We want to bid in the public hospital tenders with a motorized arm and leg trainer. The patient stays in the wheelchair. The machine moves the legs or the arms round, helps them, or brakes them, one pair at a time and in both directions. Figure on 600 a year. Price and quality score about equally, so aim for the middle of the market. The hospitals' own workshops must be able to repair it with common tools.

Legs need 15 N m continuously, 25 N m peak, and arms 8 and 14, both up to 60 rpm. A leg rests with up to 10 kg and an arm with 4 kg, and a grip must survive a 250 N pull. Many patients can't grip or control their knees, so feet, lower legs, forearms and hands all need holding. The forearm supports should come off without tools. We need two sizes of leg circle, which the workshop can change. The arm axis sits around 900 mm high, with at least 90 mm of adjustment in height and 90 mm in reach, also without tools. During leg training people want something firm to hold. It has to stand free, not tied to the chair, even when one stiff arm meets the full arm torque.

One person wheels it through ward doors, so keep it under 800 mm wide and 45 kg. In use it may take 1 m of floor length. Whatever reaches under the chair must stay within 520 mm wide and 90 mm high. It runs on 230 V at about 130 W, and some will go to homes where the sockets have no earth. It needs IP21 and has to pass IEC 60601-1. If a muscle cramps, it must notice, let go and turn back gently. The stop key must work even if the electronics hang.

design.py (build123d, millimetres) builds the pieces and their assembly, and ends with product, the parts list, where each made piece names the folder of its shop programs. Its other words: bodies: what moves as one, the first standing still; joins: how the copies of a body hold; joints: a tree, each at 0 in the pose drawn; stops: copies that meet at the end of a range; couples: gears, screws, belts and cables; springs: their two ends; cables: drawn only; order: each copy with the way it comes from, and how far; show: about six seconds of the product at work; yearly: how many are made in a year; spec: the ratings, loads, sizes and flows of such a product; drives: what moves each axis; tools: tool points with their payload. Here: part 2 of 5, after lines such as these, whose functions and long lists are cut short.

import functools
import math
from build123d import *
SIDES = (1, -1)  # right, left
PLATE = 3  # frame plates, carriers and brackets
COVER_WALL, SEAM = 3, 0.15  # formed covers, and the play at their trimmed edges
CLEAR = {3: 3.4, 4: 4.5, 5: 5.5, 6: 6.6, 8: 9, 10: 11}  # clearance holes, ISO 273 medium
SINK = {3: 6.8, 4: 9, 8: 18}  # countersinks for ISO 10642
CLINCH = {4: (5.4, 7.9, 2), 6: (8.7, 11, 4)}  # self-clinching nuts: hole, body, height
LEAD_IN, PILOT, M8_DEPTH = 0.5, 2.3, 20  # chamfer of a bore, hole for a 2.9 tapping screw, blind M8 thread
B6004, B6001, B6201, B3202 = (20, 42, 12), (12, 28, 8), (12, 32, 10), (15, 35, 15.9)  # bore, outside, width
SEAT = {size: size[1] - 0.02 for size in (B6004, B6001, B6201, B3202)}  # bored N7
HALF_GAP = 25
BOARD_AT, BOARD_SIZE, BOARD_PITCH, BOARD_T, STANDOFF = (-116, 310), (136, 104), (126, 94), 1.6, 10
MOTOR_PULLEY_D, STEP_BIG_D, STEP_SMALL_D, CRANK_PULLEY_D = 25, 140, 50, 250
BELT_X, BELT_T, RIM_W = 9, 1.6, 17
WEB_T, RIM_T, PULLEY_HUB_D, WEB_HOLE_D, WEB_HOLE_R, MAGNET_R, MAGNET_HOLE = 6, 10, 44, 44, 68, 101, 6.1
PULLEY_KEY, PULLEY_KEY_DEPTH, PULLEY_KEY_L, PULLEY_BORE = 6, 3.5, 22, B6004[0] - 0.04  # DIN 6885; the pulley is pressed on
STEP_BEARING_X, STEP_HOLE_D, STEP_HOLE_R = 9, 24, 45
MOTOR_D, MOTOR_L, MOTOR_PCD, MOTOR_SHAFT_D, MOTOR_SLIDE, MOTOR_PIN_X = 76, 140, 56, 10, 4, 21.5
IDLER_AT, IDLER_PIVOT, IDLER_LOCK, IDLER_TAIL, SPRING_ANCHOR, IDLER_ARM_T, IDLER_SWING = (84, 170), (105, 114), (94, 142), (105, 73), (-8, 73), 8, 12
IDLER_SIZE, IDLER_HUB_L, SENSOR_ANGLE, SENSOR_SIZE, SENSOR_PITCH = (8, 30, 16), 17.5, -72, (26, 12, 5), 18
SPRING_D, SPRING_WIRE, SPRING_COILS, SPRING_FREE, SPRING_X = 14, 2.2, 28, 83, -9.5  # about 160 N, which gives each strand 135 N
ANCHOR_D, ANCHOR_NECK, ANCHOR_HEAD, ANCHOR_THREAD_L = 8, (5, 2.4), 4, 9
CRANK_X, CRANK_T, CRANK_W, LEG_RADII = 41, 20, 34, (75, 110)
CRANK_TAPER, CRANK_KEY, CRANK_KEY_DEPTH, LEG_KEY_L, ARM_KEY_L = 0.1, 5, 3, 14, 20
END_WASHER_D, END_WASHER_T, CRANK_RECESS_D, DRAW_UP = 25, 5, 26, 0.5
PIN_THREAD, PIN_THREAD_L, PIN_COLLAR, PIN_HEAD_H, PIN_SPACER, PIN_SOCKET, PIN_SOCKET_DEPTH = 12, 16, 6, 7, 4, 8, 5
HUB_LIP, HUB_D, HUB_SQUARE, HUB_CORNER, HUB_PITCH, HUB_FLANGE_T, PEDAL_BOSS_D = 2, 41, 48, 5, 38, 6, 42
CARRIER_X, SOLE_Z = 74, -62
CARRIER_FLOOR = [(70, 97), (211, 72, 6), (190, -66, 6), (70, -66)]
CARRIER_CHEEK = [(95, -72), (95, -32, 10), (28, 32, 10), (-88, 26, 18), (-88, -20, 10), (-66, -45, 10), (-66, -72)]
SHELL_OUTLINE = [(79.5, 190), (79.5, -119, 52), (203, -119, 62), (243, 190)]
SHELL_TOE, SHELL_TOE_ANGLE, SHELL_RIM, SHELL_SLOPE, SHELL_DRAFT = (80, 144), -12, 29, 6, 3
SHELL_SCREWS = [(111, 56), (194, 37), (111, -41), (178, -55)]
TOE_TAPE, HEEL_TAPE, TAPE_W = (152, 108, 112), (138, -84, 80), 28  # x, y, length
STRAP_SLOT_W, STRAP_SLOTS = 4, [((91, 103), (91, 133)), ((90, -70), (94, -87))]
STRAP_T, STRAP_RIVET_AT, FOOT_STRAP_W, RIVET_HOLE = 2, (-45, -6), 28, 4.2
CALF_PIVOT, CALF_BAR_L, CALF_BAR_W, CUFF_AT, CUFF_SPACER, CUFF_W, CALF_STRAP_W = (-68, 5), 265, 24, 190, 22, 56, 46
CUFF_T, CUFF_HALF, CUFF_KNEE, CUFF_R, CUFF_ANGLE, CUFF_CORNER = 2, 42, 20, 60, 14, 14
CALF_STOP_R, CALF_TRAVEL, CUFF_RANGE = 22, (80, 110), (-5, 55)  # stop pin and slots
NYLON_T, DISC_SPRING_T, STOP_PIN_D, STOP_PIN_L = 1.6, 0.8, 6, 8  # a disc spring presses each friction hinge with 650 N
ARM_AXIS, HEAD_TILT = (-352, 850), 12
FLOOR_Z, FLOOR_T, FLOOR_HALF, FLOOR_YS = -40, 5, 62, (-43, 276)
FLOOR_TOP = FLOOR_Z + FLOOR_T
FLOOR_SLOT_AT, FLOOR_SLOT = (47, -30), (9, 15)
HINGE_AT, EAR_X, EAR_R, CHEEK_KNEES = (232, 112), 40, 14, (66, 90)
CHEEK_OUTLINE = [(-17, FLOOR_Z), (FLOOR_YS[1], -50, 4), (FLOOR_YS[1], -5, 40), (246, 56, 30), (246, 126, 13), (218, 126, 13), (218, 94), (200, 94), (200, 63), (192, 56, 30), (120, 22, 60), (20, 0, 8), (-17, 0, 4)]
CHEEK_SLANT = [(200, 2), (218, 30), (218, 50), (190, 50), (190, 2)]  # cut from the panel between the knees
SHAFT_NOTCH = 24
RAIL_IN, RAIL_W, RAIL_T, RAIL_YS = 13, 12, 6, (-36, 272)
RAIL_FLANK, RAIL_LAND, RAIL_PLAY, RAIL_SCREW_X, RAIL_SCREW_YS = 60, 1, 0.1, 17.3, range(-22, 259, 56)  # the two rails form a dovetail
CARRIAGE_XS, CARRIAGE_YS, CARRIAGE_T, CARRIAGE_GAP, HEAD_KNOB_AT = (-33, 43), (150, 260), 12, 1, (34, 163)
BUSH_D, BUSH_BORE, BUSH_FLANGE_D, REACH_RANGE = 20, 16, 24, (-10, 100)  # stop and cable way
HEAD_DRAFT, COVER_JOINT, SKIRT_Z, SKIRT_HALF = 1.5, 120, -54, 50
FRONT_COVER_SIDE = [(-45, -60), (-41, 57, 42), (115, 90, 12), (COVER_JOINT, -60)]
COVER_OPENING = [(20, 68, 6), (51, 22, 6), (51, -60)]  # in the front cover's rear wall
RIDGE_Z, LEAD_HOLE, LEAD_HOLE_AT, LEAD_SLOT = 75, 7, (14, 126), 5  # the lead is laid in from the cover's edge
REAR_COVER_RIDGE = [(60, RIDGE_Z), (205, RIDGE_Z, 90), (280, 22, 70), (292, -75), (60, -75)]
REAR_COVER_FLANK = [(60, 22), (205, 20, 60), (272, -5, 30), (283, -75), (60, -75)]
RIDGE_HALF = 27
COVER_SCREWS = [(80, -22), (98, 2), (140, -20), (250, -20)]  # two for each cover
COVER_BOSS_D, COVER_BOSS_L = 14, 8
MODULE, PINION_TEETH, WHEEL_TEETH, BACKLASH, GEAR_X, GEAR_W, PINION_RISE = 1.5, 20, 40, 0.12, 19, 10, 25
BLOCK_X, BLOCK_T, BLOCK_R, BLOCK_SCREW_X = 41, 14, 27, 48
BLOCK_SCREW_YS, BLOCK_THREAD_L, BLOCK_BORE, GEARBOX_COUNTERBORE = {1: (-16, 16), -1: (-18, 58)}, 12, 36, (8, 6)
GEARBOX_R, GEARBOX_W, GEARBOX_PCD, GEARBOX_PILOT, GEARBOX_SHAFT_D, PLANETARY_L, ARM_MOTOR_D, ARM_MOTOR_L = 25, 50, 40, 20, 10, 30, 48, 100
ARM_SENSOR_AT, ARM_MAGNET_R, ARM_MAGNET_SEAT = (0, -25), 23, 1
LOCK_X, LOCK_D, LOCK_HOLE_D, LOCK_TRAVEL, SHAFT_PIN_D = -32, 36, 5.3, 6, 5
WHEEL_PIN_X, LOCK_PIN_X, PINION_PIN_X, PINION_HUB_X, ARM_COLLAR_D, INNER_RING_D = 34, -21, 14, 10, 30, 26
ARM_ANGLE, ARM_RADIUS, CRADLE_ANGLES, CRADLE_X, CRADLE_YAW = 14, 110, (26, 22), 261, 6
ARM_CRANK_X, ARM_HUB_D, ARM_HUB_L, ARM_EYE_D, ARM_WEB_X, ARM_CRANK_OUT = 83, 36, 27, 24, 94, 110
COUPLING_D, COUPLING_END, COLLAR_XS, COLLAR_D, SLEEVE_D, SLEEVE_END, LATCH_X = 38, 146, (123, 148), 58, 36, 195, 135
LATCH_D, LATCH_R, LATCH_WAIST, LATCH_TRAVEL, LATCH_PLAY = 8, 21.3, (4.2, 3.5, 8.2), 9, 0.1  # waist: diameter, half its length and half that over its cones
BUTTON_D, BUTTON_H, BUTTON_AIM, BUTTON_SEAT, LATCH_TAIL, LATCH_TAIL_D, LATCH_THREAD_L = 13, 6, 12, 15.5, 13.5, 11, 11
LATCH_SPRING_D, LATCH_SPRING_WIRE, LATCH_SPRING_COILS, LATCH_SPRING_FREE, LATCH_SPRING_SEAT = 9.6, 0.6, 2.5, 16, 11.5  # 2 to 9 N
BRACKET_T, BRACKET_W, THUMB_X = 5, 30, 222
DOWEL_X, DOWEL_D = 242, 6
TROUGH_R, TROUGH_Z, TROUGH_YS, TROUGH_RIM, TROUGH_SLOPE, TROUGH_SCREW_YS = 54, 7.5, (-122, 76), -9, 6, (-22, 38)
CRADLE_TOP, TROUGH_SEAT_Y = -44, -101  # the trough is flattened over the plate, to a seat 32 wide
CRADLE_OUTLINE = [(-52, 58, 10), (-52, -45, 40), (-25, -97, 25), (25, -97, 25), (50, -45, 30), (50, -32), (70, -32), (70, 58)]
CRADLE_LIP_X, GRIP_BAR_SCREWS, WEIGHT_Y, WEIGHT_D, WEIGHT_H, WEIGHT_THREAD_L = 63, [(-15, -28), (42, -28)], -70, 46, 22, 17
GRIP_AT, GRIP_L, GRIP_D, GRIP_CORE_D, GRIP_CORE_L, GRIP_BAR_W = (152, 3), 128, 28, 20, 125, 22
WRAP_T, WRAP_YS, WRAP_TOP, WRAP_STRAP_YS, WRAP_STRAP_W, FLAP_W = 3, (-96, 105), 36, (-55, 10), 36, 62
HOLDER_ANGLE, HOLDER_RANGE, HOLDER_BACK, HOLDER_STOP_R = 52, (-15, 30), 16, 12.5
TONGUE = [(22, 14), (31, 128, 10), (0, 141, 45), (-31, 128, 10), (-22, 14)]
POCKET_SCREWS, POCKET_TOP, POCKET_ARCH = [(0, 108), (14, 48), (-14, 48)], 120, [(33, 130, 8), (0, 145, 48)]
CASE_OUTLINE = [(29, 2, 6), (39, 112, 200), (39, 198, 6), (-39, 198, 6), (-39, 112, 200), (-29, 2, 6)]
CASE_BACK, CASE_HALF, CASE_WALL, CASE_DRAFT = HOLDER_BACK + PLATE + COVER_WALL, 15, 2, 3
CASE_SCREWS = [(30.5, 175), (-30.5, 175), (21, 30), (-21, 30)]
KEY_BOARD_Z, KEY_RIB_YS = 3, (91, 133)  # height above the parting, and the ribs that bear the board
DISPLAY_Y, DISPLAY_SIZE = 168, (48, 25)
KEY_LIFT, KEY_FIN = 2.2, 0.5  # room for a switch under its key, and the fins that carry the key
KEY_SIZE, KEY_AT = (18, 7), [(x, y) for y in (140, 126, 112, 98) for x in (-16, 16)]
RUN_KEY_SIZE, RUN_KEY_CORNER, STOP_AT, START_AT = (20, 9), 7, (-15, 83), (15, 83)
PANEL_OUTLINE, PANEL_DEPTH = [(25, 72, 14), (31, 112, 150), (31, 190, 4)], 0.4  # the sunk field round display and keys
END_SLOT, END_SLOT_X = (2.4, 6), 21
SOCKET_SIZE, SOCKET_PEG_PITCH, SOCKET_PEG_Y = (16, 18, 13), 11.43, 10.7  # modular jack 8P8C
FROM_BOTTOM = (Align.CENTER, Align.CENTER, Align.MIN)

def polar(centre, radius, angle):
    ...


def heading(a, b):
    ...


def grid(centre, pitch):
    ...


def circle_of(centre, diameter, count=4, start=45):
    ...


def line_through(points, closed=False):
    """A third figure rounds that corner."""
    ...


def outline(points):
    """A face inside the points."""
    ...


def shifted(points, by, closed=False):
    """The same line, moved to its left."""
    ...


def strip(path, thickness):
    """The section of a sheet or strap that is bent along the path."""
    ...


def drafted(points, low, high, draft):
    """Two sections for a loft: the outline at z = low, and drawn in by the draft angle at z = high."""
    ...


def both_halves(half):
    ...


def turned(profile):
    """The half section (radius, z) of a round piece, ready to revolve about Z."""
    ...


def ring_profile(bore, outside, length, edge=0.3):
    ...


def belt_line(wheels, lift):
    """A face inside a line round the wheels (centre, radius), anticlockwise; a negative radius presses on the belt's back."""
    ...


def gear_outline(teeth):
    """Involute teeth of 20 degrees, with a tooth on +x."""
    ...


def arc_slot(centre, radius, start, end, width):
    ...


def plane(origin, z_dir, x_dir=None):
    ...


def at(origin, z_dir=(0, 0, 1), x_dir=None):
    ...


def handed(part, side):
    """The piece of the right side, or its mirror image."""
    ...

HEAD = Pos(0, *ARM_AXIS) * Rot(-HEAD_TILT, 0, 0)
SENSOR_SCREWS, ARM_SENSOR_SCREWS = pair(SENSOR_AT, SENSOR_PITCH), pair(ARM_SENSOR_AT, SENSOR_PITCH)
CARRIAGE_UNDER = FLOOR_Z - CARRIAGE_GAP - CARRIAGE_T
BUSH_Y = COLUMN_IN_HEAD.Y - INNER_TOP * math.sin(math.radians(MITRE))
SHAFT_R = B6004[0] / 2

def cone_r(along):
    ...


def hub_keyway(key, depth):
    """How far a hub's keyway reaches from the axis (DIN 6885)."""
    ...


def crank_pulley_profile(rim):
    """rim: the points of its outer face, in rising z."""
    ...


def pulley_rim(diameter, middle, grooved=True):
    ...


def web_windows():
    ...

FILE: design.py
def make_crank_pulley():
    with BuildPart() as pulley:
        revolve(turned(crank_pulley_profile(pulley_rim(CRANK_PULLEY_D, -BELT_X))), Axis.Z)
        add(web_windows(), mode=Mode.SUBTRACT)
        with Locations((MAGNET_R, 0, -BELT_X - WEB_T / 2)):  # the home magnet
            Hole(MAGNET_HOLE / 2, 3)
        Box(PULLEY_KEY, hub_keyway(PULLEY_KEY, PULLEY_KEY_DEPTH), 100, align=(Align.CENTER, Align.MIN, Align.CENTER), mode=Mode.SUBTRACT)
    return pulley.part


def step_pulley_profile(grooved=True):
    end, seat = BELT_X + RIM_W / 2, SEAT[B6001] / 2
    return [(seat + 0.5, -end), *pulley_rim(STEP_SMALL_D, -BELT_X, grooved)[:-1], (STEP_SMALL_D / 2, BELT_X - RIM_W / 2), *pulley_rim(STEP_BIG_D, BELT_X, grooved), (seat + 0.5, end), (seat, end - 0.5),
            (seat, STEP_BEARING_X), (12, STEP_BEARING_X), (12, -STEP_BEARING_X), (seat, -STEP_BEARING_X), (seat, 0.5 - end)]


def make_step_pulley():
    with BuildPart() as pulley:
        revolve(turned(step_pulley_profile()), Axis.Z)
        with PolarLocations(STEP_HOLE_R, 6):
            Hole(STEP_HOLE_D / 2)
    return pulley.part


def motor_pulley_profile(grooved=True):
    r = MOTOR_SHAFT_D / 2
    return [(r, BELT_X - RIM_W / 2), *pulley_rim(MOTOR_PULLEY_D, BELT_X, grooved)[:-1], (MOTOR_PULLEY_D / 2, HALF_GAP + 0.5), (MOTOR_PULLEY_D / 2 - 0.5, HALF_GAP + 1), (r + 0.5, HALF_GAP + 1), (r, HALF_GAP + 0.5)]


def make_motor_pulley():
    with BuildPart() as pulley:
        revolve(turned(motor_pulley_profile()), Axis.Z)
        with Locations(at((0, 0, MOTOR_PIN_X), (0, 1, 0))):
            Hole(1.5)
    return pulley.part


IDLER_THREADS = [(IDLER_AT, IDLER_SIZE[0]), (IDLER_PIVOT, 6), (IDLER_LOCK, 6)]


def make_idler_arm():
    with BuildPart() as arm:
        extrude(outline([(94, 62, 10), (116, 62, 10), (117, 116, 30), (91, 186, 11), (68, 177, 11), (93, 112, 30)]), IDLER_ARM_T)
        for place, diameter in IDLER_THREADS + [(IDLER_TAIL, ANCHOR_D)]:
            with Locations(place):
                Hole(diameter / 2)
    return arm.part


def anchor_profile(length, necked=True):
    """z = 0 lies in the neck, which takes a spring's hook."""
    r, neck, half = ANCHOR_D / 2, ANCHOR_NECK[0] / 2, ANCHOR_NECK[1] / 2
    return [(0, ANCHOR_HEAD - length), (r, ANCHOR_HEAD - length), *[(r, -half), (neck, -half), (neck, half), (r, half)] * necked, (r, ANCHOR_HEAD - 0.5), (r - 0.5, ANCHOR_HEAD), (0, ANCHOR_HEAD)]


SPRING_POST_L = HALF_GAP + SPRING_X + ANCHOR_HEAD


def make_spring_post():
    with BuildPart() as post:
        revolve(turned(anchor_profile(SPRING_POST_L)), Axis.Z)
        with Locations((0, 0, ANCHOR_HEAD - SPRING_POST_L)):
            Hole(2.5, ANCHOR_THREAD_L)
    return post.part


# ---------------------------------------------------------------- cranks and pedals


def crank_bore(length):
    """The room in a crank's hub for the shaft's cone, its key and the end washer."""
    floor = length - END_WASHER_T
    with BuildPart() as bore:
        revolve(turned([(0, 0), (SHAFT_R + LEAD_IN, 0), (cone_r(LEAD_IN), LEAD_IN), (cone_r(floor), floor), (CRANK_RECESS_D / 2, floor), (CRANK_RECESS_D / 2, length), (0, length)]), Axis.Z)
        Box(CRANK_KEY, hub_keyway(CRANK_KEY, CRANK_KEY_DEPTH), length, align=(Align.CENTER, Align.MIN, Align.MIN))
    return bore.part


def leg_crank_blank():
    with BuildPart() as blank:
        with BuildSketch():
            with Locations((LEG_RADII[1] / 2, 0)):
                SlotCenterToCenter(LEG_RADII[1], CRANK_W)
        extrude(amount=CRANK_T)
    return blank.part


def make_leg_crank():
    """Right and left are one piece: the keyway lies across the arm."""
    with BuildPart() as crank:
        add(leg_crank_blank())
        add(crank_bore(CRANK_T), mode=Mode.SUBTRACT)
        with Locations(*[(r, 0) for r in LEG_RADII]):
            Hole(PIN_THREAD / 2)
    return crank.part


END_WASHER_PROFILE = [(CLEAR[8] / 2, 0), *ring_profile(CLEAR[8], END_WASHER_D, END_WASHER_T)[1:5], (SINK[8] / 2, END_WASHER_T), (CLEAR[8] / 2, END_WASHER_T - (SINK[8] - CLEAR[8]) / 2)]


def make_end_washer():
    with BuildPart() as washer:
        revolve(turned(END_WASHER_PROFILE), Axis.Z)
    return washer.part


# a pin's diameter, and where its head bears. At 430 N a row of the pedal's bearing takes 1.8 of the 3.4 kN that it bears; at 250 N a cradle's bearing 1.8 of 3.1
PEDAL_PIN, CRADLE_PIN = (B3202[0], PIN_SPACER + B3202[2]), (B6201[0], COUPLING_END - ARM_CRANK_OUT)


def pin_profile(diameter, grip):
    r, seat, head = PIN_THREAD / 2, diameter / 2, (diameter + PIN_COLLAR) / 2
    step = [(r, PIN_SPACER - 1), (seat - 0.5, PIN_SPACER - 1), (seat, PIN_SPACER - 0.5)] * (seat > r)
    return [(0, -PIN_THREAD_L), (r - 1.2, -PIN_THREAD_L), (r, 1.2 - PIN_THREAD_L), *step, (seat, grip), (head, grip), (head, grip + PIN_HEAD_H - 1), (head - 1, grip + PIN_HEAD_H), (0, grip + PIN_HEAD_H)]


def make_pivot_pin(diameter, grip):
    """z = 0 is the crank's face; the head clamps inner rings and spacers against it with 25 kN, so that the thread isn't bent. It is set with thread lock, as the crank turns both ways."""
    with BuildPart() as pin:
        revolve(turned(pin_profile(diameter, grip)), Axis.Z)
        with BuildSketch(Plane.XY.offset(grip + PIN_HEAD_H)):
            RegularPolygon(PIN_SOCKET / 2, 6, major_radius=False)
        extrude(amount=-PIN_SOCKET_DEPTH, mode=Mode.SUBTRACT)
        with Locations((0, 0, grip + PIN_HEAD_H)):
            Hole(PIN_SOCKET / 2, PIN_SOCKET_DEPTH + 0.5)
    return pin.part


HUB_FLANGE_Z, HUB_BLANK_R, HUB_END = CARRIER_X - CRANK_X - CRANK_T, 32.5, PEDAL_PIN[1]
PEDAL_HUB_PROFILE = [(PEDAL_BOSS_D / 2, PIN_SPACER - HUB_LIP), (PEDAL_BOSS_D / 2, HUB_FLANGE_Z - HUB_FLANGE_T), (HUB_BLANK_R, HUB_FLANGE_Z - HUB_FLANGE_T), (HUB_BLANK_R, HUB_FLANGE_Z),
                     (HUB_D / 2, HUB_FLANGE_Z), (HUB_D / 2, HUB_END - 0.5), (HUB_D / 2 - 0.5, HUB_END),
                     (SEAT[B3202] / 2 + 0.5, HUB_END), (SEAT[B3202] / 2, HUB_END - 0.5), (SEAT[B3202] / 2, PIN_SPACER), (15, PIN_SPACER), (15, PIN_SPACER - HUB_LIP)]


def make_pedal_hub():
    """Its lip holds it only outward, so its bearing is pressed in with anaerobic retaining compound"""
    with BuildPart() as hub:
        revolve(turned(PEDAL_HUB_PROFILE), Axis.Z)
        with BuildSketch():
            RectangleRounded(HUB_SQUARE, HUB_SQUARE, HUB_CORNER)
            with GridLocations(HUB_PITCH, HUB_PITCH, 2, 2):
                Circle(2.5, mode=Mode.SUBTRACT)
        extrude(amount=HUB_END, mode=Mode.INTERSECT)
    return hub.part


CARRIER_TOP = SOLE_Z - COVER_WALL
CALF_STOP_AT = polar(CALF_PIVOT, -CALF_STOP_R, sum(CALF_TRAVEL) / 2)


def make_pedal_carrier(side):
    x, z = CARRIER_X + PLATE / 2, CARRIER_TOP - PLATE / 2
    with BuildPart() as carrier:
        extrude(Plane.XZ * strip([(x, 40), (x, z, 1.5 * PLATE), (220, z)], PLATE), 120, both=True)
        extrude(Plane.YZ * outline(CARRIER_CHEEK), 250, mode=Mode.INTERSECT)
        extrude(Plane.XY.offset(-80) * outline([(60, 100), (90, 100), (90, 95), *CARRIER_FLOOR[1:3], (90, -66), (90, -100), (60, -100)]), 150, mode=Mode.INTERSECT)
        with Locations(*[(*p, CARRIER_TOP) for p in SHELL_SCREWS]):
            Hole(CLEAR[4] / 2, PLATE)
        with BuildSketch(Plane.YZ.offset(CARRIER_X)):
            for places, diameter in (([(0, 0)], HUB_D + 0.2), (grid((0, 0), (HUB_PITCH, HUB_PITCH)), CLEAR[5]), ([CALF_PIVOT], 6.2), ([CALF_STOP_AT], STOP_PIN_D), ([STRAP_RIVET_AT], RIVET_HOLE)):
                with Locations(*places):
                    Circle(diameter / 2)
        extrude(amount=PLATE, mode=Mode.SUBTRACT)
    return handed(carrier.part, side)


def shell_place(side):
    """A foot shell's own frame: z = 0 is its rim, y = 0 its toe edge."""
    rim = SOLE_Z + SHELL_RIM - SHELL_TOE[1] * math.tan(math.radians(SHELL_SLOPE))
    return Pos(side * SHELL_TOE[0], SHELL_TOE[1], rim) * Rot(-SHELL_SLOPE, 0, 0) * Rot(0, 0, side * SHELL_TOE_ANGLE)


@functools.cache
def foot_shell_body(wall):
    """The right foot shell as a solid, in its own frame; the walls are drafted about the normal of its rim."""
    depth, tilted = 70, Pos(0, 0, CARRIER_TOP) * Rot(-SHELL_SLOPE, 0, 0)
    with BuildPart() as body:
        extrude(Plane(tilted).offset(-25) * outline(shifted(SHELL_OUTLINE, wall + 0.5, True)), depth + 25, taper=-SHELL_DRAFT)
        split(bisect_by=Plane.XY.offset(CARRIER_TOP + wall))
        fillet(body.faces().sort_by(Axis.Z)[0].edges().sort_by(Axis.Y)[:-1], 8 - wall)
    return shell_place(1).inverse() * body.part


def strap_slots():
    """The ends of the slots for further straps, in the right shell's own frame."""
    return [[tuple((shell_place(1).inverse() * Pos(*p, CARRIER_TOP)).position) for p in ends] for ends in STRAP_SLOTS]


def make_foot_shell(side):
    with BuildPart() as shell:
        add(foot_shell_body(0))
        add(foot_shell_body(COVER_WALL), mode=Mode.SUBTRACT)
        Box(500, 400, 100, align=(Align.CENTER, Align.MAX, Align.MAX), mode=Mode.INTERSECT)
        with Locations(*[shell_place(1).inverse() * Pos(*p, SOLE_Z) for p in SHELL_SCREWS]):
            CounterSinkHole(CLEAR[4] / 2, SINK[4] / 2, 2 * COVER_WALL, 90)
        with BuildSketch():
            for a, b in strap_slots():
                SlotCenterPoint(((a[0] + b[0]) / 2, (a[1] + b[1]) / 2), b[:2], STRAP_SLOT_W)
        extrude(amount=-60, mode=Mode.SUBTRACT)
    return handed(shell.part, side)


def make_hook_tape(length):
    with BuildPart() as tape:
        with BuildSketch():
            RectangleRounded(length, TAPE_W, 2)
        extrude(amount=-STRAP_T)
    return tape.part


FOOT_STRAP_X, FOOT_STRAP_END_Z = CARRIER_X + PLATE + STRAP_T / 2, CARRIER_TOP - 1.5 * STRAP_T
FOOT_STRAP_PATH = [(FOOT_STRAP_X, -20), (FOOT_STRAP_X, 10, 12), (160, 22, 120), (222, -8, 22), (213, FOOT_STRAP_END_Z, 8), (HEEL_TAPE[0] - HEEL_TAPE[2] / 2, FOOT_STRAP_END_Z)]


def make_foot_strap(side):
    """A straight length of webbing, laid aslant from its rivet over the instep and round the outer wall; its last 80 mm close on the heel's hook tape."""
    line, rivet, stations = Plane.XZ * line_through(FOOT_STRAP_PATH), STRAP_RIVET_AT[1] - FOOT_STRAP_PATH[0][1], 90
    slant = (HEEL_TAPE[1] - STRAP_RIVET_AT[0]) / (line.length - HEEL_TAPE[2] - rivet)
    band = [plane(line @ t + (0, STRAP_RIVET_AT[0] + slant * (t * line.length - rivet), 0), line % t, (0, 1, 0)) * Face.make_rect(FOOT_STRAP_W, 3 * STRAP_T) for t in (k / stations for k in range(stations + 1))]
    with BuildPart() as strap:
        extrude(Plane.XZ * strip(FOOT_STRAP_PATH, STRAP_T), 150, both=True)
        loft(band, mode=Mode.INTERSECT)
        with Locations(across(FOOT_STRAP_X, STRAP_RIVET_AT)):
            Hole(RIVET_HOLE / 2, STRAP_T)
    return handed(strap.part, side)


CALF_BAR_X = CARRIER_X - NYLON_T - PLATE
CUFF_X = CALF_BAR_X + PLATE + CUFF_SPACER
LAP = STRAP_T + 0.1  # from one layer of a strap to the next


def cuff_line(lift, half):
    """Half of the line that lies so far inside the cuff's back, from its bend out to that width."""
    x, y, radius = shifted([(CUFF_X, 0), (CUFF_X, CUFF_KNEE, CUFF_R), polar((CUFF_X, CUFF_KNEE), 50, 90 - CUFF_ANGLE)], -lift)[1]
    return [(x, y, radius), (x + (half - y) * math.tan(math.radians(CUFF_ANGLE)), half)]


def calf_strap_path():
    """500 long: it laps itself by 60 on a calf of 440 round."""
    (knee, inner), outer, far, half = cuff_line(CUFF_T + STRAP_T / 2, 66 - LAP), cuff_line(CUFF_T + STRAP_T / 2, 66)[1], CUFF_X + 64, 66
    return [(far - 30, LAP - half), (far - LAP, LAP - half, 22 - LAP), (far - LAP, half - LAP, 22 - LAP), (*inner, 16), knee, (knee[0], -knee[1], knee[2]), (outer[0], -half, 16), (far, -half, 22), (far, half, 22), (far - 30, half)]


def shin_strap_path():
    """430 long, for a shin of 350 round; it lies rolled up round the bar."""
    near = CALF_BAR_X - STRAP_T / 2
    laps = [corner for k in range(3) for corner in shifted([(near, 30, 11), (near, -30, 11), (CUFF_X, -30, 11), (CUFF_X, 30, 11)], -k * LAP, True)]
    return [(near, 16), *laps[1:-1], (laps[-1][0], 0)]


CUFF_PATH = [(x, s * y, *radius) for s in SIDES for x, y, *radius in cuff_line(CUFF_T / 2, CUFF_HALF)[::-s]]
SHIN_STRAP = shin_strap_path(), CALF_STRAP_W
CALF_STRAP = calf_strap_path(), CALF_STRAP_W, STRAP_T, (CUFF_X + CUFF_T + STRAP_T / 2, 0, 14)


def make_calf_bar():
    """Along x from its pivot; the stop pin runs in its tail."""
    swing, tail = (CALF_TRAVEL[1] - CALF_TRAVEL[0]) / 2 - 0.26, CALF_STOP_R + CALF_BAR_W / 2
    with BuildPart() as bar:
        with BuildSketch():
            with Locations(((CALF_BAR_L - tail) / 2, 0)):
                SlotOverall(CALF_BAR_L + tail, CALF_BAR_W)
            Circle(3.1, mode=Mode.SUBTRACT)
            add(arc_slot((0, 0), CALF_STOP_R, 180 - swing, 180 + swing, STOP_PIN_D + 0.2), mode=Mode.SUBTRACT)
            with Locations((CUFF_AT + sum(CUFF_RANGE) / 2, 0)):  # the cuff is set along the shin
                SlotOverall(CUFF_RANGE[1] - CUFF_RANGE[0] + 6, CLEAR[6], mode=Mode.SUBTRACT)
        extrude(amount=PLATE)
    return bar.part


def make_stop_pin():
    with BuildPart() as pin:
        Cylinder(STOP_PIN_D / 2, STOP_PIN_L, align=FROM_BOTTOM)
    return pin.part


def make_calf_cuff():
    with BuildPart() as cuff:
        extrude(strip(CUFF_PATH, CUFF_T), CUFF_W / 2, both=True)
        fillet(cuff.edges().filter_by(lambda e: abs(e.length - CUFF_T) < 0.01 and abs(e.center().Y) > CUFF_HALF - 1), CUFF_CORNER)
        with Locations(at((CUFF_X, 0, 0), (1, 0, 0))):
            Hole(CLEAR[6] / 2, 2 * PLATE)
    return cuff.part


# ---------------------------------------------------------------- head

RAIL_Z, RAIL_OUT = FLOOR_Z - RAIL_T, RAIL_IN + RAIL_W
GROOVE_Z = RAIL_Z - RAIL_PLAY
PINION_AT = polar((0, 0), MODULE * (PINION_TEETH + WHEEL_TEETH) / 2, PINION_RISE)
GEARBOX_SCREWS = circle_of(PINION_AT, GEARBOX_PCD, 3, PINION_RISE)
HOLDER_STOP_ANGLE = -90
HOLDER_STOP_AT = polar(HINGE_AT, HOLDER_STOP_R, HOLDER_STOP_ANGLE)


def flank_x(z, play=0):
    """Where the dovetail's right flank lies at that height."""
    return RAIL_OUT + play / math.sin(math.radians(RAIL_FLANK)) - (z - RAIL_Z - RAIL_LAND) / math.tan(math.radians(RAIL_FLANK))


def make_carriage():
    with BuildPart() as carriage:
        with Locations((CARRIAGE_XS[0], CARRIAGE_YS[0], CARRIAGE_UNDER)):
            Box(CARRIAGE_XS[1] - CARRIAGE_XS[0], CARRIAGE_YS[1] - CARRIAGE_YS[0], CARRIAGE_T, align=Align.MIN)
        extrude(Plane.XZ * outline(both_halves([(flank_x(z, RAIL_PLAY), z) for z in (FLOOR_Z, GROOVE_Z)])), CARRIAGE_YS[1], both=True, mode=Mode.SUBTRACT)
        for place, diameter in (((0, BUSH_Y), BUSH_D), (HEAD_KNOB_AT, CLEAR[10])):
            with Locations(place):
                Hole(diameter / 2)
    return carriage.part


def make_rail():
    """The right one; turned end for end, it is the left one."""
    with BuildPart() as rail:
        with BuildSketch(Plane.XZ):
            add(outline([(RAIL_IN, FLOOR_Z), (RAIL_IN, RAIL_Z), (RAIL_OUT, RAIL_Z), (RAIL_OUT, RAIL_Z + RAIL_LAND), (flank_x(FLOOR_Z), FLOOR_Z)]))
        extrude(amount=(RAIL_YS[1] - RAIL_YS[0]) / 2, both=True)
        with Locations(*[(RAIL_SCREW_X, y - sum(RAIL_YS) / 2, FLOOR_Z) for y in RAIL_SCREW_YS]):
            Hole(2.5)
    return rail.part


FLOOR_HOLES = [([(s * RAIL_SCREW_X, y) for s in SIDES for y in RAIL_SCREW_YS], CLEAR[5]), ([(s * BLOCK_SCREW_X, y) for s in SIDES for y in BLOCK_SCREW_YS[s]], CLEAR[5]), ([(LOCK_X, 0)], CLEAR[10])]


def make_head_floor():
    with BuildPart() as floor:
        with BuildSketch():
            with Locations((0, sum(FLOOR_YS) / 2)):
                RectangleRounded(2 * FLOOR_HALF, FLOOR_YS[1] - FLOOR_YS[0], 4)
            with Locations((0, BUSH_Y - sum(REACH_RANGE) / 2)):  # the cable bush stops the head at both ends
                SlotOverall(REACH_RANGE[1] - REACH_RANGE[0] + BUSH_D + 0.2, BUSH_D + 0.6, rotation=90, mode=Mode.SUBTRACT)
            with Locations(FLOOR_SLOT_AT):
                Rectangle(*FLOOR_SLOT, mode=Mode.SUBTRACT)
            for places, diameter in FLOOR_HOLES:
                with Locations(*places):
                    Circle(diameter / 2, mode=Mode.SUBTRACT)
        extrude(amount=FLOOR_T)
    return floor.part


def make_lock_boss(size):
    """It carries an index plunger: the lock's up to the collar, or a catch's outside its tube."""
    with BuildPart() as boss:
        Box(*size, align=FROM_BOTTOM)
        Hole(5)
    return boss.part


def bush_profile():
    r, flange, low, top = BUSH_D / 2 + 0.04, BUSH_FLANGE_D / 2, GROOVE_Z - CARRIAGE_UNDER, FLOOR_Z - CARRIAGE_UNDER - 0.3
    ring = ring_profile(BUSH_BORE, 2 * r, FLOOR_TOP - CARRIAGE_UNDER)
    return [*ring[:3], (r, low), (flange, low), (flange, top), (r, top), *ring[3:]]


def make_cable_bush():
    """Its flange is shut in between carriage and floor."""
    with BuildPart() as bush:
        revolve(turned(bush_profile()), Axis.Z)
    return bush.part


def make_head_cheek(side):
    low, high = FLOOR_HALF + PLATE / 2, EAR_X + PLATE / 2
    with BuildPart() as cheek:
        extrude(Plane.XZ * strip([(low, -60), (low, CHEEK_KNEES[0], 1.5 * PLATE), (high, CHEEK_KNEES[1], 1.5 * PLATE), (high, 140)], PLATE), 300, both=True)
        with BuildSketch(Plane.YZ):
            add(outline(CHEEK_OUTLINE))
            for places, diameter in (([(0, 0)], SHAFT_NOTCH), (COVER_SCREWS, CLEAR[3]), ([HINGE_AT], 6.2), ([HOLDER_STOP_AT], STOP_PIN_D)):
                with Locations(*places):
                    Circle(diameter / 2, mode=Mode.SUBTRACT)
        extrude(amount=100, mode=Mode.INTERSECT)
        panel = Plane((low, 0, CHEEK_KNEES[0]), (0, 1, 0), (CHEEK_KNEES[1] - CHEEK_KNEES[0], 0, low - high))
        extrude(panel * outline(CHEEK_SLANT), 10, both=True, mode=Mode.SUBTRACT)
    return handed(cheek.part, side)


def block_outline(side):
    if side > 0:
        return [(-BLOCK_R, FLOOR_TOP), (BLOCK_R, FLOOR_TOP), (BLOCK_R, BLOCK_R, 24), (-BLOCK_R, BLOCK_R, 24)]
    return [(-BLOCK_R, FLOOR_TOP), (PINION_AT[0] + 27, FLOOR_TOP), (PINION_AT[0] + 27, PINION_AT[1] + 18, 10), (PINION_AT[0] - 21, PINION_AT[1] + 18, 10), (-BLOCK_R, BLOCK_R - 6, 24)]


def make_bearing_block(side):
    """z = 0 is its inner face. The left one also carries the gearmotor, so that one piece sets the gears' centres."""
    with BuildPart() as block:
        extrude(outline(block_outline(side)), side * BLOCK_T)
        Hole(SEAT[B6004] / 2, B6004[2])
        Hole(BLOCK_BORE / 2)
        with Locations(at((0, 0, 0), (0, 0, side))):
            Cone(B6004[1] / 2 + LEAD_IN, B6004[1] / 2, LEAD_IN, align=FROM_BOTTOM, mode=Mode.SUBTRACT)
        with Locations(*[at((y, FLOOR_TOP, side * (BLOCK_SCREW_X - BLOCK_X)), (0, -1, 0)) for y in BLOCK_SCREW_YS[side]]):
            Hole(2.5, BLOCK_THREAD_L)
        if side > 0:
            with Locations(*ARM_SENSOR_SCREWS):
                Hole(1.5)
        else:
            with Locations(PINION_AT):
                Hole(GEARBOX_PILOT / 2)
            with Locations(*[at((*p, -BLOCK_T), (0, 0, -1)) for p in GEARBOX_SCREWS]):
                CounterBoreHole(CLEAR[4] / 2, GEARBOX_COUNTERBORE[0] / 2, GEARBOX_COUNTERBORE[1])
    return block.part


WHEEL_BLANK = [(SHAFT_R, GEAR_X + 0.4), (SHAFT_R + 0.4, GEAR_X), (MODULE * (WHEEL_TEETH + 2) / 2, GEAR_X), (MODULE * (WHEEL_TEETH + 2) / 2, GEAR_X + GEAR_W), (ARM_COLLAR_D / 2, GEAR_X + GEAR_W), (ARM_COLLAR_D / 2, BLOCK_X - 2),
               (INNER_RING_D / 2, BLOCK_X - 2), (INNER_RING_D / 2, BLOCK_X), (SHAFT_R + 0.4, BLOCK_X), (SHAFT_R, BLOCK_X - 0.4)]
PINION_BLANK = [(GEARBOX_SHAFT_D / 2, PINION_HUB_X + 0.4), (GEARBOX_SHAFT_D / 2 + 0.4, PINION_HUB_X), (10, PINION_HUB_X), (10, GEAR_X - 1), (MODULE * (PINION_TEETH + 2) / 2, GEAR_X - 1), (MODULE * (PINION_TEETH + 2) / 2, GEAR_X + GEAR_W + 1), (GEARBOX_SHAFT_D / 2, GEAR_X + GEAR_W + 1)]


def make_gear(blank, teeth, pin_z, pin_d):
    with BuildPart() as gear:
        revolve(turned(blank), Axis.Z)
        extrude(gear_outline(teeth), 60, mode=Mode.INTERSECT)
        with Locations(at((0, 0, pin_z), (0, 1, 0))):
            Hole(pin_d / 2)
    return gear.part


ARM_MAGNET_AT = ARM_MAGNET_R, 0, GEAR_X + GEAR_W


def make_gear_wheel():
    with BuildPart() as wheel:
        add(make_gear(WHEEL_BLANK, WHEEL_TEETH, WHEEL_PIN_X, SHAFT_PIN_D))
        with Locations(ARM_MAGNET_AT):
            Hole(MAGNET_HOLE / 2, ARM_MAGNET_SEAT)
    return wheel.part


LOCK_PROFILE = [(SHAFT_R, 0.4 - BLOCK_X), (SHAFT_R + 0.4, -BLOCK_X), (INNER_RING_D / 2, -BLOCK_X), (INNER_RING_D / 2, LOCK_X - 6), (LOCK_D / 2, LOCK_X - 6), (LOCK_D / 2, LOCK_X + 6),
                (ARM_COLLAR_D / 2, LOCK_X + 6), (ARM_COLLAR_D / 2, LOCK_PIN_X + 5.5), (SHAFT_R + 0.4, LOCK_PIN_X + 5.5), (SHAFT_R, LOCK_PIN_X + 5.1)]
LOCK_HOLE_ANGLE = 90 + ARM_ANGLE - HEAD_TILT  # from the right crank, which locks toward the user at ARM_ANGLE


def make_lock_collar():
    with BuildPart() as collar:
        revolve(turned(LOCK_PROFILE), Axis.Z)
        with Locations(at((0, 0, LOCK_PIN_X), (0, 1, 0))):
            Hole(SHAFT_PIN_D / 2)
        with Locations(at((*polar((0, 0), LOCK_D / 2, LOCK_HOLE_ANGLE), LOCK_X), (*polar((0, 0), 1, LOCK_HOLE_ANGLE), 0))):
            Hole(LOCK_HOLE_D / 2, LOCK_TRAVEL)
    return collar.part


def cover_half_width(z):
    return FLOOR_HALF - 0.1 - (z - FLOOR_TOP) * math.tan(math.radians(HEAD_DRAFT))


@functools.cache
def nose_cover_body(wall):
    """The head's front cover as a solid; its shoulders run level."""
    tilt = math.radians(HEAD_TILT)
    shoulders = lambda lift: both_halves([(46, 75 + lift), (cover_half_width(30 + lift), 30 + lift, 60), (cover_half_width(-90), -90)])[::-1]
    with BuildPart() as body:
        extrude(Plane.YZ * outline(shifted(FRONT_COVER_SIDE[::-1], wall, True)), 80, both=True)
        loft([Plane.XZ.offset(-y) * outline(shifted(shoulders(y * math.tan(tilt)), wall, True)) for y in (-60, 140)], ruled=True, mode=Mode.INTERSECT)
        flanks = body.faces().filter_by(lambda f: abs(f.normal_at().X) > 0.5)
        fillet([e for e in body.edges() if e.center().Z > -50 and sum(e in f.edges() for f in flanks) == 1], 9 - wall)
    return body.part


@functools.cache
def tail_cover_body(wall):
    """The head's rear cover as a solid: a ridge, and a facet down to each flank."""
    ridge = outline(shifted(REAR_COVER_RIDGE[::-1], wall, True))
    flank = outline(shifted(REAR_COVER_FLANK[::-1], wall, True))
    sides = both_halves([(cover_half_width(90) - wall, 90), (cover_half_width(-90) - wall, -90)])
    with BuildPart() as body:
        loft([Plane.YZ.offset(s * (x - wall / 2)) * face for s, x, face in ((-1, FLOOR_HALF + 2, flank), (-1, RIDGE_HALF, ridge), (1, RIDGE_HALF, ridge), (1, FLOOR_HALF + 2, flank))], ruled=True)
        extrude(Plane.XZ * outline(sides), -400, mode=Mode.INTERSECT)
        fillet([e for e in body.edges() if e.center().Z > -70 and e.center().Y > 70 and abs(e.center().X) > 20 and abs(e.tangent_at(0.5).X) < 0.3], 9 - wall)
    return body.part


SHAFT_SLOT = both_halves([(SHAFT_NOTCH / 2, SHAFT_NOTCH / 2, SHAFT_NOTCH / 2 - 1), (SHAFT_NOTCH / 2, -50)])
CHEEK_RELIEF = [(100, -70), (310, -70), (310, FLOOR_TOP), (100, FLOOR_TOP)]


def make_head_cover(front):
    body = nose_cover_body if front else tail_cover_body
    with BuildPart() as cover:
        add(body(0))
        add(body(COVER_WALL), mode=Mode.SUBTRACT)
        with Locations((0, -100, FLOOR_TOP + SEAM) if front else (0, COVER_JOINT, SKIRT_Z)):
            Box(200, 300, 200, align=(Align.CENTER, Align.MIN, Align.MIN), mode=Mode.INTERSECT)
        for s in SIDES:
            extrude(Plane.YZ.offset(s * SKIRT_HALF) * outline(SHAFT_SLOT if front else CHEEK_RELIEF), s * 30, mode=Mode.SUBTRACT)
        with Locations(*[across(0, p) for p in (COVER_SCREWS[:2] if front else COVER_SCREWS[2:])]):
            Hole(CLEAR[3] / 2)
        if front:
            extrude(Plane.XZ.offset(-COVER_JOINT) * outline(both_halves(COVER_OPENING)), 12, both=True, mode=Mode.SUBTRACT)
        else:
            with BuildSketch(Plane.XY.offset(RIDGE_Z)):
                with Locations(LEAD_HOLE_AT):
                    Circle(LEAD_HOLE / 2)
                    Rectangle(LEAD_SLOT, 2 * LEAD_HOLE, align=(Align.CENTER, Align.MAX))
            extrude(amount=2 * COVER_WALL, both=True, mode=Mode.SUBTRACT)
    return cover.part


def make_cover_boss():
    """Bonded inside a cover; z = 0 is the face that follows the wall's draft."""
    with BuildPart() as boss:
        Cylinder(COVER_BOSS_D / 2, 2 * COVER_BOSS_L)
        split(bisect_by=Plane.XY.rotated((0, HEAD_DRAFT, 0)), keep=Keep.BOTTOM)
        Hole(PILOT / 2)
    return boss.part


# ---------------------------------------------------------------- arm cranks and cradles


def arm_crank_outline():
    return belt_line([((0, 0), ARM_HUB_D / 2), ((ARM_RADIUS, 0), ARM_EYE_D / 2)], 0)


def make_arm_crank():
    with BuildPart() as crank:
        extrude(Plane.XY.offset(ARM_WEB_X - ARM_CRANK_X) * arm_crank_outline(), ARM_CRANK_OUT - ARM_WEB_X)
        Cylinder(ARM_HUB_D / 2 - 1, ARM_HUB_L, align=FROM_BOTTOM)
        add(crank_bore(ARM_HUB_L), mode=Mode.SUBTRACT)
        with Locations((ARM_RADIUS, 0)):
            Hole(PIN_THREAD / 2)
    return crank.part


def coupling_profile():
    """A 6201 bearing is pressed in from each end, against a shoulder."""
    start, end, r, seat, width = PIN_SPACER - HUB_LIP, CRADLE_PIN[1], COUPLING_D / 2 - 0.03, SEAT[B6201] / 2, B6201[2]
    return [(r, start), (r, end - 3), (r - 1.2, end), (seat + 0.5, end), (seat, end - 0.5), (seat, end - width), (13.5, end - width), (13.5, PIN_SPACER + width), (seat, PIN_SPACER + width), (seat, start + 0.5), (seat + 0.5, start)]


def make_coupling_hub():
    with BuildPart() as hub:
        revolve(turned(coupling_profile()), Axis.Z)
        with Locations((0, 0, LATCH_X - ARM_CRANK_OUT)):
            Torus(LATCH_R - LATCH_PLAY, LATCH_D / 2, mode=Mode.SUBTRACT)
    return hub.part


PIN_ROOM = 20, PIN_HEAD_H + 1  # for the head of the cradle's pin
SLEEVE_PROFILE = [(COUPLING_D / 2 + 0.5, COLLAR_XS[0]), (COLLAR_D / 2 - 3, COLLAR_XS[0]), (COLLAR_D / 2, COLLAR_XS[0] + 3), (COLLAR_D / 2, COLLAR_XS[1] - 3), (COLLAR_D / 2 - 3, COLLAR_XS[1]), (SLEEVE_D / 2, COLLAR_XS[1] + 3),
                  (SLEEVE_D / 2, SLEEVE_END - 0.5), (SLEEVE_D / 2 - 0.5, SLEEVE_END), (0, SLEEVE_END), (0, COUPLING_END), (COUPLING_D / 2, COUPLING_END), (COUPLING_D / 2, COLLAR_XS[0] + 0.5)]
LATCH = at((0, -LATCH_R, LATCH_X), (1, 0, 0))
LATCH_BORES = [(1, BUTTON_D + 1, BUTTON_SEAT), (1, LATCH_SPRING_D + 0.4, LATCH_SPRING_SEAT), (-1, LATCH_TAIL_D, LATCH_TAIL)]  # side, diameter and floor


def make_coupling_sleeve():
    """The release button lies along x, beside the socket."""
    with BuildPart() as sleeve:
        revolve(turned(SLEEVE_PROFILE), Axis.Z)
        with Locations((0, 0, SLEEVE_END)):
            Hole(4, M8_DEPTH)
        with Locations((0, 0, COUPLING_END)):
            Hole(PIN_ROOM[0] / 2, PIN_ROOM[1])
        with Locations(LATCH):
            Hole(LATCH_D / 2)
        for side, diameter, floor in LATCH_BORES:
            with Locations(at((side * floor, -LATCH_R, LATCH_X), (side, 0, 0))):
                Cylinder(diameter / 2, COLLAR_D, align=FROM_BOTTOM, mode=Mode.SUBTRACT)
    return sleeve.part


BUTTON_UNDER = BUTTON_SEAT + LATCH_TRAVEL

def button_profile(waisted=True):
    """At rest, z = 0 lies in the hub's groove."""
    r, (neck, flat, cone) = LATCH_D / 2 - 0.04, LATCH_WAIST
    waist = [(r, LATCH_TRAVEL - cone), (neck / 2, LATCH_TRAVEL - flat), (neck / 2, LATCH_TRAVEL + flat), (r, LATCH_TRAVEL + cone)]
    return [(0, -LATCH_TAIL), (r - 0.3, -LATCH_TAIL), (r, 0.3 - LATCH_TAIL), *waist * waisted, (r, BUTTON_UNDER), (BUTTON_D / 2, BUTTON_UNDER), (BUTTON_D / 2, BUTTON_UNDER + BUTTON_H, 4), (0, BUTTON_UNDER + BUTTON_H)]


def make_release_button():
    with BuildPart() as button:
        revolve(turned(button_profile()), Axis.Z)
        with Locations((0, 0, -LATCH_TAIL)):
            Hole(2.5, LATCH_THREAD_L)
    return button.part


def make_cradle_bracket():
    x, z = SLEEVE_END + BRACKET_T / 2, CRADLE_TOP - PLATE - BRACKET_T / 2
    with BuildPart() as bracket:
        extrude(Plane.XZ * strip([(x, 20), (x, z, 1.5 * BRACKET_T), (DOWEL_X + BRACKET_W, z)], BRACKET_T), BRACKET_W / 2, both=True)
        with BuildSketch(Plane.YZ):
            with Locations((0, -50)):
                SlotCenterToCenter(100, BRACKET_W, rotation=90)
            Circle(CLEAR[8] / 2, mode=Mode.SUBTRACT)
        extrude(amount=300, mode=Mode.INTERSECT)
        with BuildSketch():
            SlotCenterToCenter(2 * DOWEL_X, BRACKET_W)
            for x, diameter in ((THUMB_X, CLEAR[6]), (DOWEL_X, DOWEL_D + 0.3)):
                with Locations((x, 0)):
                    Circle(diameter / 2, mode=Mode.SUBTRACT)
        extrude(amount=100, both=True, mode=Mode.INTERSECT)
    return bracket.part


def on_plate(x):
    """Where a hole of the bracket lies on the yawed plate."""
    return polar((0, 0), x - CRADLE_X, CRADLE_YAW)


def make_cradle_plate(side):
    x, z = CRADLE_LIP_X - PLATE / 2, CRADLE_TOP - PLATE / 2
    with BuildPart() as plate:
        extrude(Plane.XZ * strip([(-60, z), (x, z, 1.5 * PLATE), (x, -17)], PLATE), 120, both=True)
        extrude(outline(CRADLE_OUTLINE), -100, mode=Mode.INTERSECT)
        for places, diameter in (([(0, y) for y in TROUGH_SCREW_YS], CLEAR[4]), ([(0, WEIGHT_Y)], 6), ([on_plate(THUMB_X)], CLINCH[6][0]), ([on_plate(DOWEL_X)], DOWEL_D),
                                 ([on_plate(2 * CRADLE_X - THUMB_X)], CLEAR[6])):
            with Locations(*[(*p, CRADLE_TOP) for p in places]):
                Hole(diameter / 2, PLATE)
        with Locations(*[at((CRADLE_LIP_X, *p), (1, 0, 0)) for p in GRIP_BAR_SCREWS]):
            Hole(CLEAR[5] / 2, PLATE)
    return handed(plate.part, side)


WEIGHT_PROFILE = [(0, 0), (WEIGHT_D / 2 - 0.5, 0), (WEIGHT_D / 2, 0.5), (WEIGHT_D / 2, WEIGHT_H - 1), (WEIGHT_D / 2 - 1, WEIGHT_H), (0, WEIGHT_H)]


def make_counterweight():
    """It is screwed onto its stud with thread lock."""
    with BuildPart() as weight:
        revolve(turned(WEIGHT_PROFILE), Axis.Z)
        Hole(3, WEIGHT_THREAD_L)
    return weight.part


def make_grip_bar():
    (rear, z), (front, _) = GRIP_BAR_SCREWS
    path = [(rear - 18, z), (front + 25, z, 60), polar(GRIP_AT, 14, heading((front + 25, z), GRIP_AT))]
    left, right = shifted(path, GRIP_BAR_W / 2), shifted(path, -GRIP_BAR_W / 2)
    with BuildPart() as bar:
        extrude(outline([(x, y, r or 10) for x, y, r in left + right[::-1]]), BRACKET_T)
        with Locations(*GRIP_BAR_SCREWS):
            Hole(CLEAR[5] / 2)
        with Locations(GRIP_AT):
            Hole(CLEAR[8] / 2)
    return bar.part


def make_grip_core():
    with BuildPart() as core:
        Cylinder(GRIP_CORE_D / 2, GRIP_CORE_L, align=FROM_BOTTOM)
        Hole(4, M8_DEPTH)
    return core.part


TROUGH_PLACE = Pos(0, 0, TROUGH_RIM) * Rot(-TROUGH_SLOPE, 0, 0)


@functools.cache
def trough_body(wall):
    """The forearm shell as a solid of revolution with a flat seat, flared at the elbow, in its own frame: z = 0 is its rim."""
    flare = shifted([(TROUGH_R, 110), (TROUGH_R, -107, 20), polar((TROUGH_R, -107), 50, -42)], -wall)
    seat = shifted([(120, CRADLE_TOP - TROUGH_Z), (TROUGH_SEAT_Y, CRADLE_TOP - TROUGH_Z, 8), polar((TROUGH_SEAT_Y, CRADLE_TOP - TROUGH_Z), 90, 228)], -wall)
    with BuildPart() as body:
        revolve(outline(flare + [(0, flare[-1][1]), (0, flare[0][1])]), Axis.Y)
        extrude(Plane.YZ * outline(seat + [(-200, seat[-1][1]), (-200, 150), (seat[0][0], 150)]), 150, both=True, mode=Mode.INTERSECT)
    return TROUGH_PLACE.inverse() * Pos(0, 0, TROUGH_Z) * body.part


def make_forearm_shell():
    with BuildPart() as shell:
        add(trough_body(0))
        add(trough_body(COVER_WALL), mode=Mode.SUBTRACT)
        with Locations((0, TROUGH_YS[0] + 6, 0)):
            Box(200, TROUGH_YS[1] - TROUGH_YS[0] - 6, 100, align=(Align.CENTER, Align.MIN, Align.MAX), mode=Mode.INTERSECT)
        with Locations(*[TROUGH_PLACE.inverse() * Pos(0, y, CRADLE_TOP + COVER_WALL) for y in TROUGH_SCREW_YS]):
            CounterSinkHole(CLEAR[4] / 2, SINK[4] / 2, 2 * COVER_WALL, 90)
    return shell.part


WRAP_KNEE = 15, CRADLE_TOP + COVER_WALL + WRAP_T / 2
WRAP_PATH = both_halves([(*WRAP_KNEE, 20), (*polar(WRAP_KNEE, 34, 35), 20), (36, WRAP_TOP, 24), (0.3, WRAP_TOP)])
BINDING_PATH = shifted(WRAP_PATH, (WRAP_T + STRAP_T) / 2)
WRAP_OUTSIDE = shifted(WRAP_PATH, -(WRAP_T + STRAP_T) / 2)
WRAP_STRAP_PATH = both_halves([WRAP_OUTSIDE[-2], polar(WRAP_OUTSIDE[-2], 44, heading(WRAP_OUTSIDE[-2], WRAP_OUTSIDE[-3]))])
FLAP_PATH = [(32, WRAP_TOP + WRAP_T), (WRAP_YS[1] + 10, WRAP_TOP + WRAP_T, 40), polar(polar(GRIP_AT, (GRIP_D + WRAP_T) / 2 + 0.1, 65), 2, -25)]
PALM_Z = WRAP_KNEE[1] - (WRAP_T + STRAP_T) / 2
PALM_PATH = [(TROUGH_YS[1] + 4, PALM_Z), (WRAP_YS[1] + 10, PALM_Z, 16), (GRIP_AT[0] - GRIP_D / 2 - 2, GRIP_AT[1] - 4, 20), (GRIP_AT[0] - GRIP_D / 2 - 2, GRIP_AT[1] + 12)]
WRIST_WRAP, HAND_FLAP = (WRAP_PATH, WRAP_YS[1] - WRAP_YS[0], WRAP_T), (FLAP_PATH, FLAP_W, WRAP_T)
WRAP_BINDING, WRAP_STRAP, PALM_STRAP = (BINDING_PATH, 16), (WRAP_STRAP_PATH, WRAP_STRAP_W), (PALM_PATH, WRAP_STRAP_W)


# ---------------------------------------------------------------- hand control

HOLDER = HEAD * Pos(0, *HINGE_AT) * Rot(HOLDER_ANGLE + HEAD_TILT, 0, 0)
HOLDER_EAR_X = EAR_X + PLATE + NYLON_T
PARTING = CASE_BACK + CASE_HALF


def make_control_holder():
    x, z = HOLDER_EAR_X + PLATE / 2, HOLDER_BACK + PLATE / 2
    stop = HOLDER_STOP_ANGLE - HOLDER_ANGLE - HEAD_TILT
    with BuildPart() as holder:
        extrude(Plane.XZ * strip(both_halves([(x, z, 1.5 * PLATE), (x, -20)]), PLATE), EAR_R, both=True)
        with BuildSketch(Plane.YZ):
            with Locations((0, 25)):
                SlotCenterToCenter(50, 2 * EAR_R, rotation=90)
            Circle(3.1, mode=Mode.SUBTRACT)
            add(arc_slot((0, 0), HOLDER_STOP_R, stop - HOLDER_RANGE[1] + 0.46, stop - HOLDER_RANGE[0] - 0.46, STOP_PIN_D + 0.2), mode=Mode.SUBTRACT)
        extrude(amount=100, both=True, mode=Mode.INTERSECT)
        extrude(Plane.XY.offset(HOLDER_BACK) * outline(TONGUE), PLATE)
        with Locations(*POCKET_SCREWS):
            Hole(1.5)
    return holder.part


@functools.cache
def case_body(way, wall):
    """Half of the hand control as a solid, in front of (1) or behind (-1) its parting at z = 0."""
    with BuildPart() as body:
        loft(drafted(shifted(CASE_OUTLINE, wall, True), 0, way * (CASE_HALF - wall), CASE_DRAFT), ruled=True)
        fillet(body.faces().sort_by(Axis.Z)[-1 if way > 0 else 0].edges(), 3.5 - wall)
    return body.part


def end_notches():
    """For the socket, and a slot on each side of it; they narrow away from the parting, for draft."""
    notches = [(0, SOCKET_SIZE[0] / 2 + 0.4, KEY_BOARD_Z - SOCKET_SIZE[2] - 0.5, KEY_BOARD_Z + 0.5, 0.6), *[(s * END_SLOT_X, END_SLOT[0] / 2, -END_SLOT[1] / 2, END_SLOT[1] / 2, 0.2) for s in SIDES]]
    return [Solid.extrude(Pos(x, 0, 0) * (Plane.XZ * outline(both_halves([(half, high), (half + flare, 0), (half, low)]))), (0, 7, 0)) for x, half, low, high, flare in notches]


def key_outline(side=0):
    """One of the eight keys, or the start (1) or stop (-1) key, whose outer lower corner is swept round."""
    (x, y), small = (v / 2 for v in (RUN_KEY_SIZE if side else KEY_SIZE)), 1 if side else KEY_SIZE[1] / 2 - 0.1
    return [(i * x, j * y, RUN_KEY_CORNER if (i, j) == (side, -1) else small) for i, j in ((1, 1), (-1, 1), (-1, -1), (1, -1))]


def roots(case, z):
    """The edges where bosses and ribs stand on a case's floor."""
    floor = max(case.faces().filter_by(Plane.XY).filter_by(lambda f: abs(f.center().Z - z) < 0.01), key=lambda f: f.area)
    return [edge for wire in floor.inner_wires() for edge in wire.edges()]


def make_control_front():
    boss_z = KEY_BOARD_Z + BOARD_T
    with BuildPart() as case:
        add(case_body(1, 0))
        add(case_body(1, CASE_WALL), mode=Mode.SUBTRACT)
        with Locations(*[(*p, boss_z) for p in CASE_SCREWS]):
            Cone(2.9, 3, CASE_HALF - CASE_WALL - boss_z, align=FROM_BOTTOM)
            Cylinder(PILOT / 2, CASE_HALF - CASE_WALL - boss_z, align=FROM_BOTTOM, mode=Mode.SUBTRACT)
        fillet(roots(case, CASE_HALF - CASE_WALL), 0.4)
        with BuildSketch(Plane.XY.offset(CASE_HALF)):
            with Locations((0, DISPLAY_Y)):
                RectangleRounded(DISPLAY_SIZE[0] + 0.6, DISPLAY_SIZE[1] + 0.6, 1)
            for places, side in ((KEY_AT, 0), ([STOP_AT], -1), ([START_AT], 1)):
                with Locations(*places):
                    add(outline(shifted(key_outline(side), -0.3, True)))
        extrude(amount=-CASE_WALL, mode=Mode.SUBTRACT)
        extrude(Plane.XY.offset(CASE_HALF) * outline(both_halves(PANEL_OUTLINE)), -PANEL_DEPTH, mode=Mode.SUBTRACT)
        add(end_notches(), mode=Mode.SUBTRACT)
    return case.part


def screw_wells():
    """The wells in the control's back, through which its screws reach the board."""
    with BuildPart() as wells:
        with Locations(*[(*p, -CASE_HALF) for p in CASE_SCREWS]):
            Cone(3.4, 3.1, CASE_HALF + KEY_BOARD_Z - 1.8, align=FROM_BOTTOM)
            Cylinder(1.6, CASE_HALF + KEY_BOARD_Z, align=FROM_BOTTOM)
    return wells.part


def make_control_back():
    with BuildPart() as case:
        add(case_body(-1, 0))
        add(case_body(-1, CASE_WALL), mode=Mode.SUBTRACT)
        with Locations(*[(*p, CASE_WALL - CASE_HALF) for p in CASE_SCREWS]):
            Cone(4.7, 4.4, CASE_HALF - CASE_WALL + KEY_BOARD_Z, align=FROM_BOTTOM)
        with BuildSketch(Plane.XY.offset(CASE_WALL - CASE_HALF)):
            with Locations(*[(0, y) for y in KEY_RIB_YS]):
                Rectangle(44, 1.6)
        extrude(amount=CASE_HALF - CASE_WALL + KEY_BOARD_Z, taper=0.5)
        fillet(roots(case, CASE_WALL - CASE_HALF), 0.5)
        add(screw_wells(), mode=Mode.SUBTRACT)
        add(end_notches(), mode=Mode.SUBTRACT)
    return case.part


KEY_HEIGHT = CASE_HALF - CASE_WALL - KEY_BOARD_Z - BOARD_T


def make_key(side=0):
    """A silicone key; z = 0 bears on its switch. Two fins hold it up against the case, and buckle under 1 N."""
    size = RUN_KEY_SIZE if side else KEY_SIZE
    with BuildPart() as key:
        extrude(outline(shifted(key_outline(side), -1.7, True)), KEY_HEIGHT - KEY_LIFT)
        extrude(Plane.XY.offset(KEY_HEIGHT - KEY_LIFT) * outline(key_outline(side)), CASE_WALL + 1)
        fillet(key.faces().sort_by(Axis.Z)[-1].edges(), 0.8)
        with BuildSketch():
            with GridLocations(size[0] - 4, 0, 2, 1):
                Rectangle(KEY_FIN, size[1] - 2)
        extrude(amount=-KEY_LIFT)
    return key.part


@functools.cache
def pocket_body(wall):
    """The pocket follows the control's taper, which seats in it."""
    side = [polar(CASE_OUTLINE[0], -30, heading(*CASE_OUTLINE[:2])), CASE_OUTLINE[1], (CASE_OUTLINE[1][0], 160)]
    spread = COVER_WALL - wall - (CASE_HALF + COVER_WALL - wall) * math.tan(math.radians(CASE_DRAFT)) + 0.02
    with BuildPart() as body:
        extrude(Plane.XY.offset(wall) * outline(shifted(both_halves(side[::-1])[::-1], -spread, True)), 45, taper=-CASE_DRAFT)
        fillet(body.faces().sort_by(Axis.Z)[0].edges().sort_by(Axis.Y)[1:-1], 6 - wall)
    return body.part


POCKET_EDGE = both_halves([*POCKET_ARCH[::-1], (POCKET_ARCH[0][0], POCKET_TOP, 3), (60, POCKET_TOP)])[::-1]


def make_control_pocket():
    with BuildPart() as pocket:
        add(pocket_body(0))
        add(pocket_body(COVER_WALL), mode=Mode.SUBTRACT)
        extrude(outline([(-60, 14), (60, 14), *POCKET_EDGE]), COVER_WALL + 2 * CASE_HALF - 3, mode=Mode.INTERSECT)
        with Locations(*[(*p, COVER_WALL) for p in POCKET_SCREWS]):
            CounterSinkHole(CLEAR[3] / 2, SINK[3] / 2, 2 * COVER_WALL, 90)
    return pocket.part


KEY_BOARD_OUTLINE = [(25, 6), (35, 112), (35, 193), (-35, 193), (-35, 112), (-25, 6)]


def make_key_board():
    with BuildPart() as board:
        extrude(outline(KEY_BOARD_OUTLINE), BOARD_T)
        with Locations(*CASE_SCREWS, *[(s * SOCKET_PEG_PITCH / 2, SOCKET_PEG_Y) for s in SIDES]):
            Hole(1.6)
    return board.part


def make_main_board():
    with BuildPart() as board:
        Box(*BOARD_SIZE, BOARD_T, align=FROM_BOTTOM)
        with GridLocations(*BOARD_PITCH, 2, 2):
            Hole(1.6)
    return board.part


# ---------------------------------------------------------------- bought parts

BUTTON_HEADS = {2.9: (5.5, 2.4, 2), 3: (5.7, 1.65, 2), 4: (7.6, 2.2, 2.5), 5: (9.5, 2.75, 3), 6: (10.5, 3.3, 4), 8: (14, 4.4, 5)}  # across, high, socket
CAP_HEADS = {4: (7, 4, 3), 8: (13, 8, 6)}


def make_round(profile):
    with BuildPart() as part:
        revolve(turned(profile), Axis.Z)
    return part.part
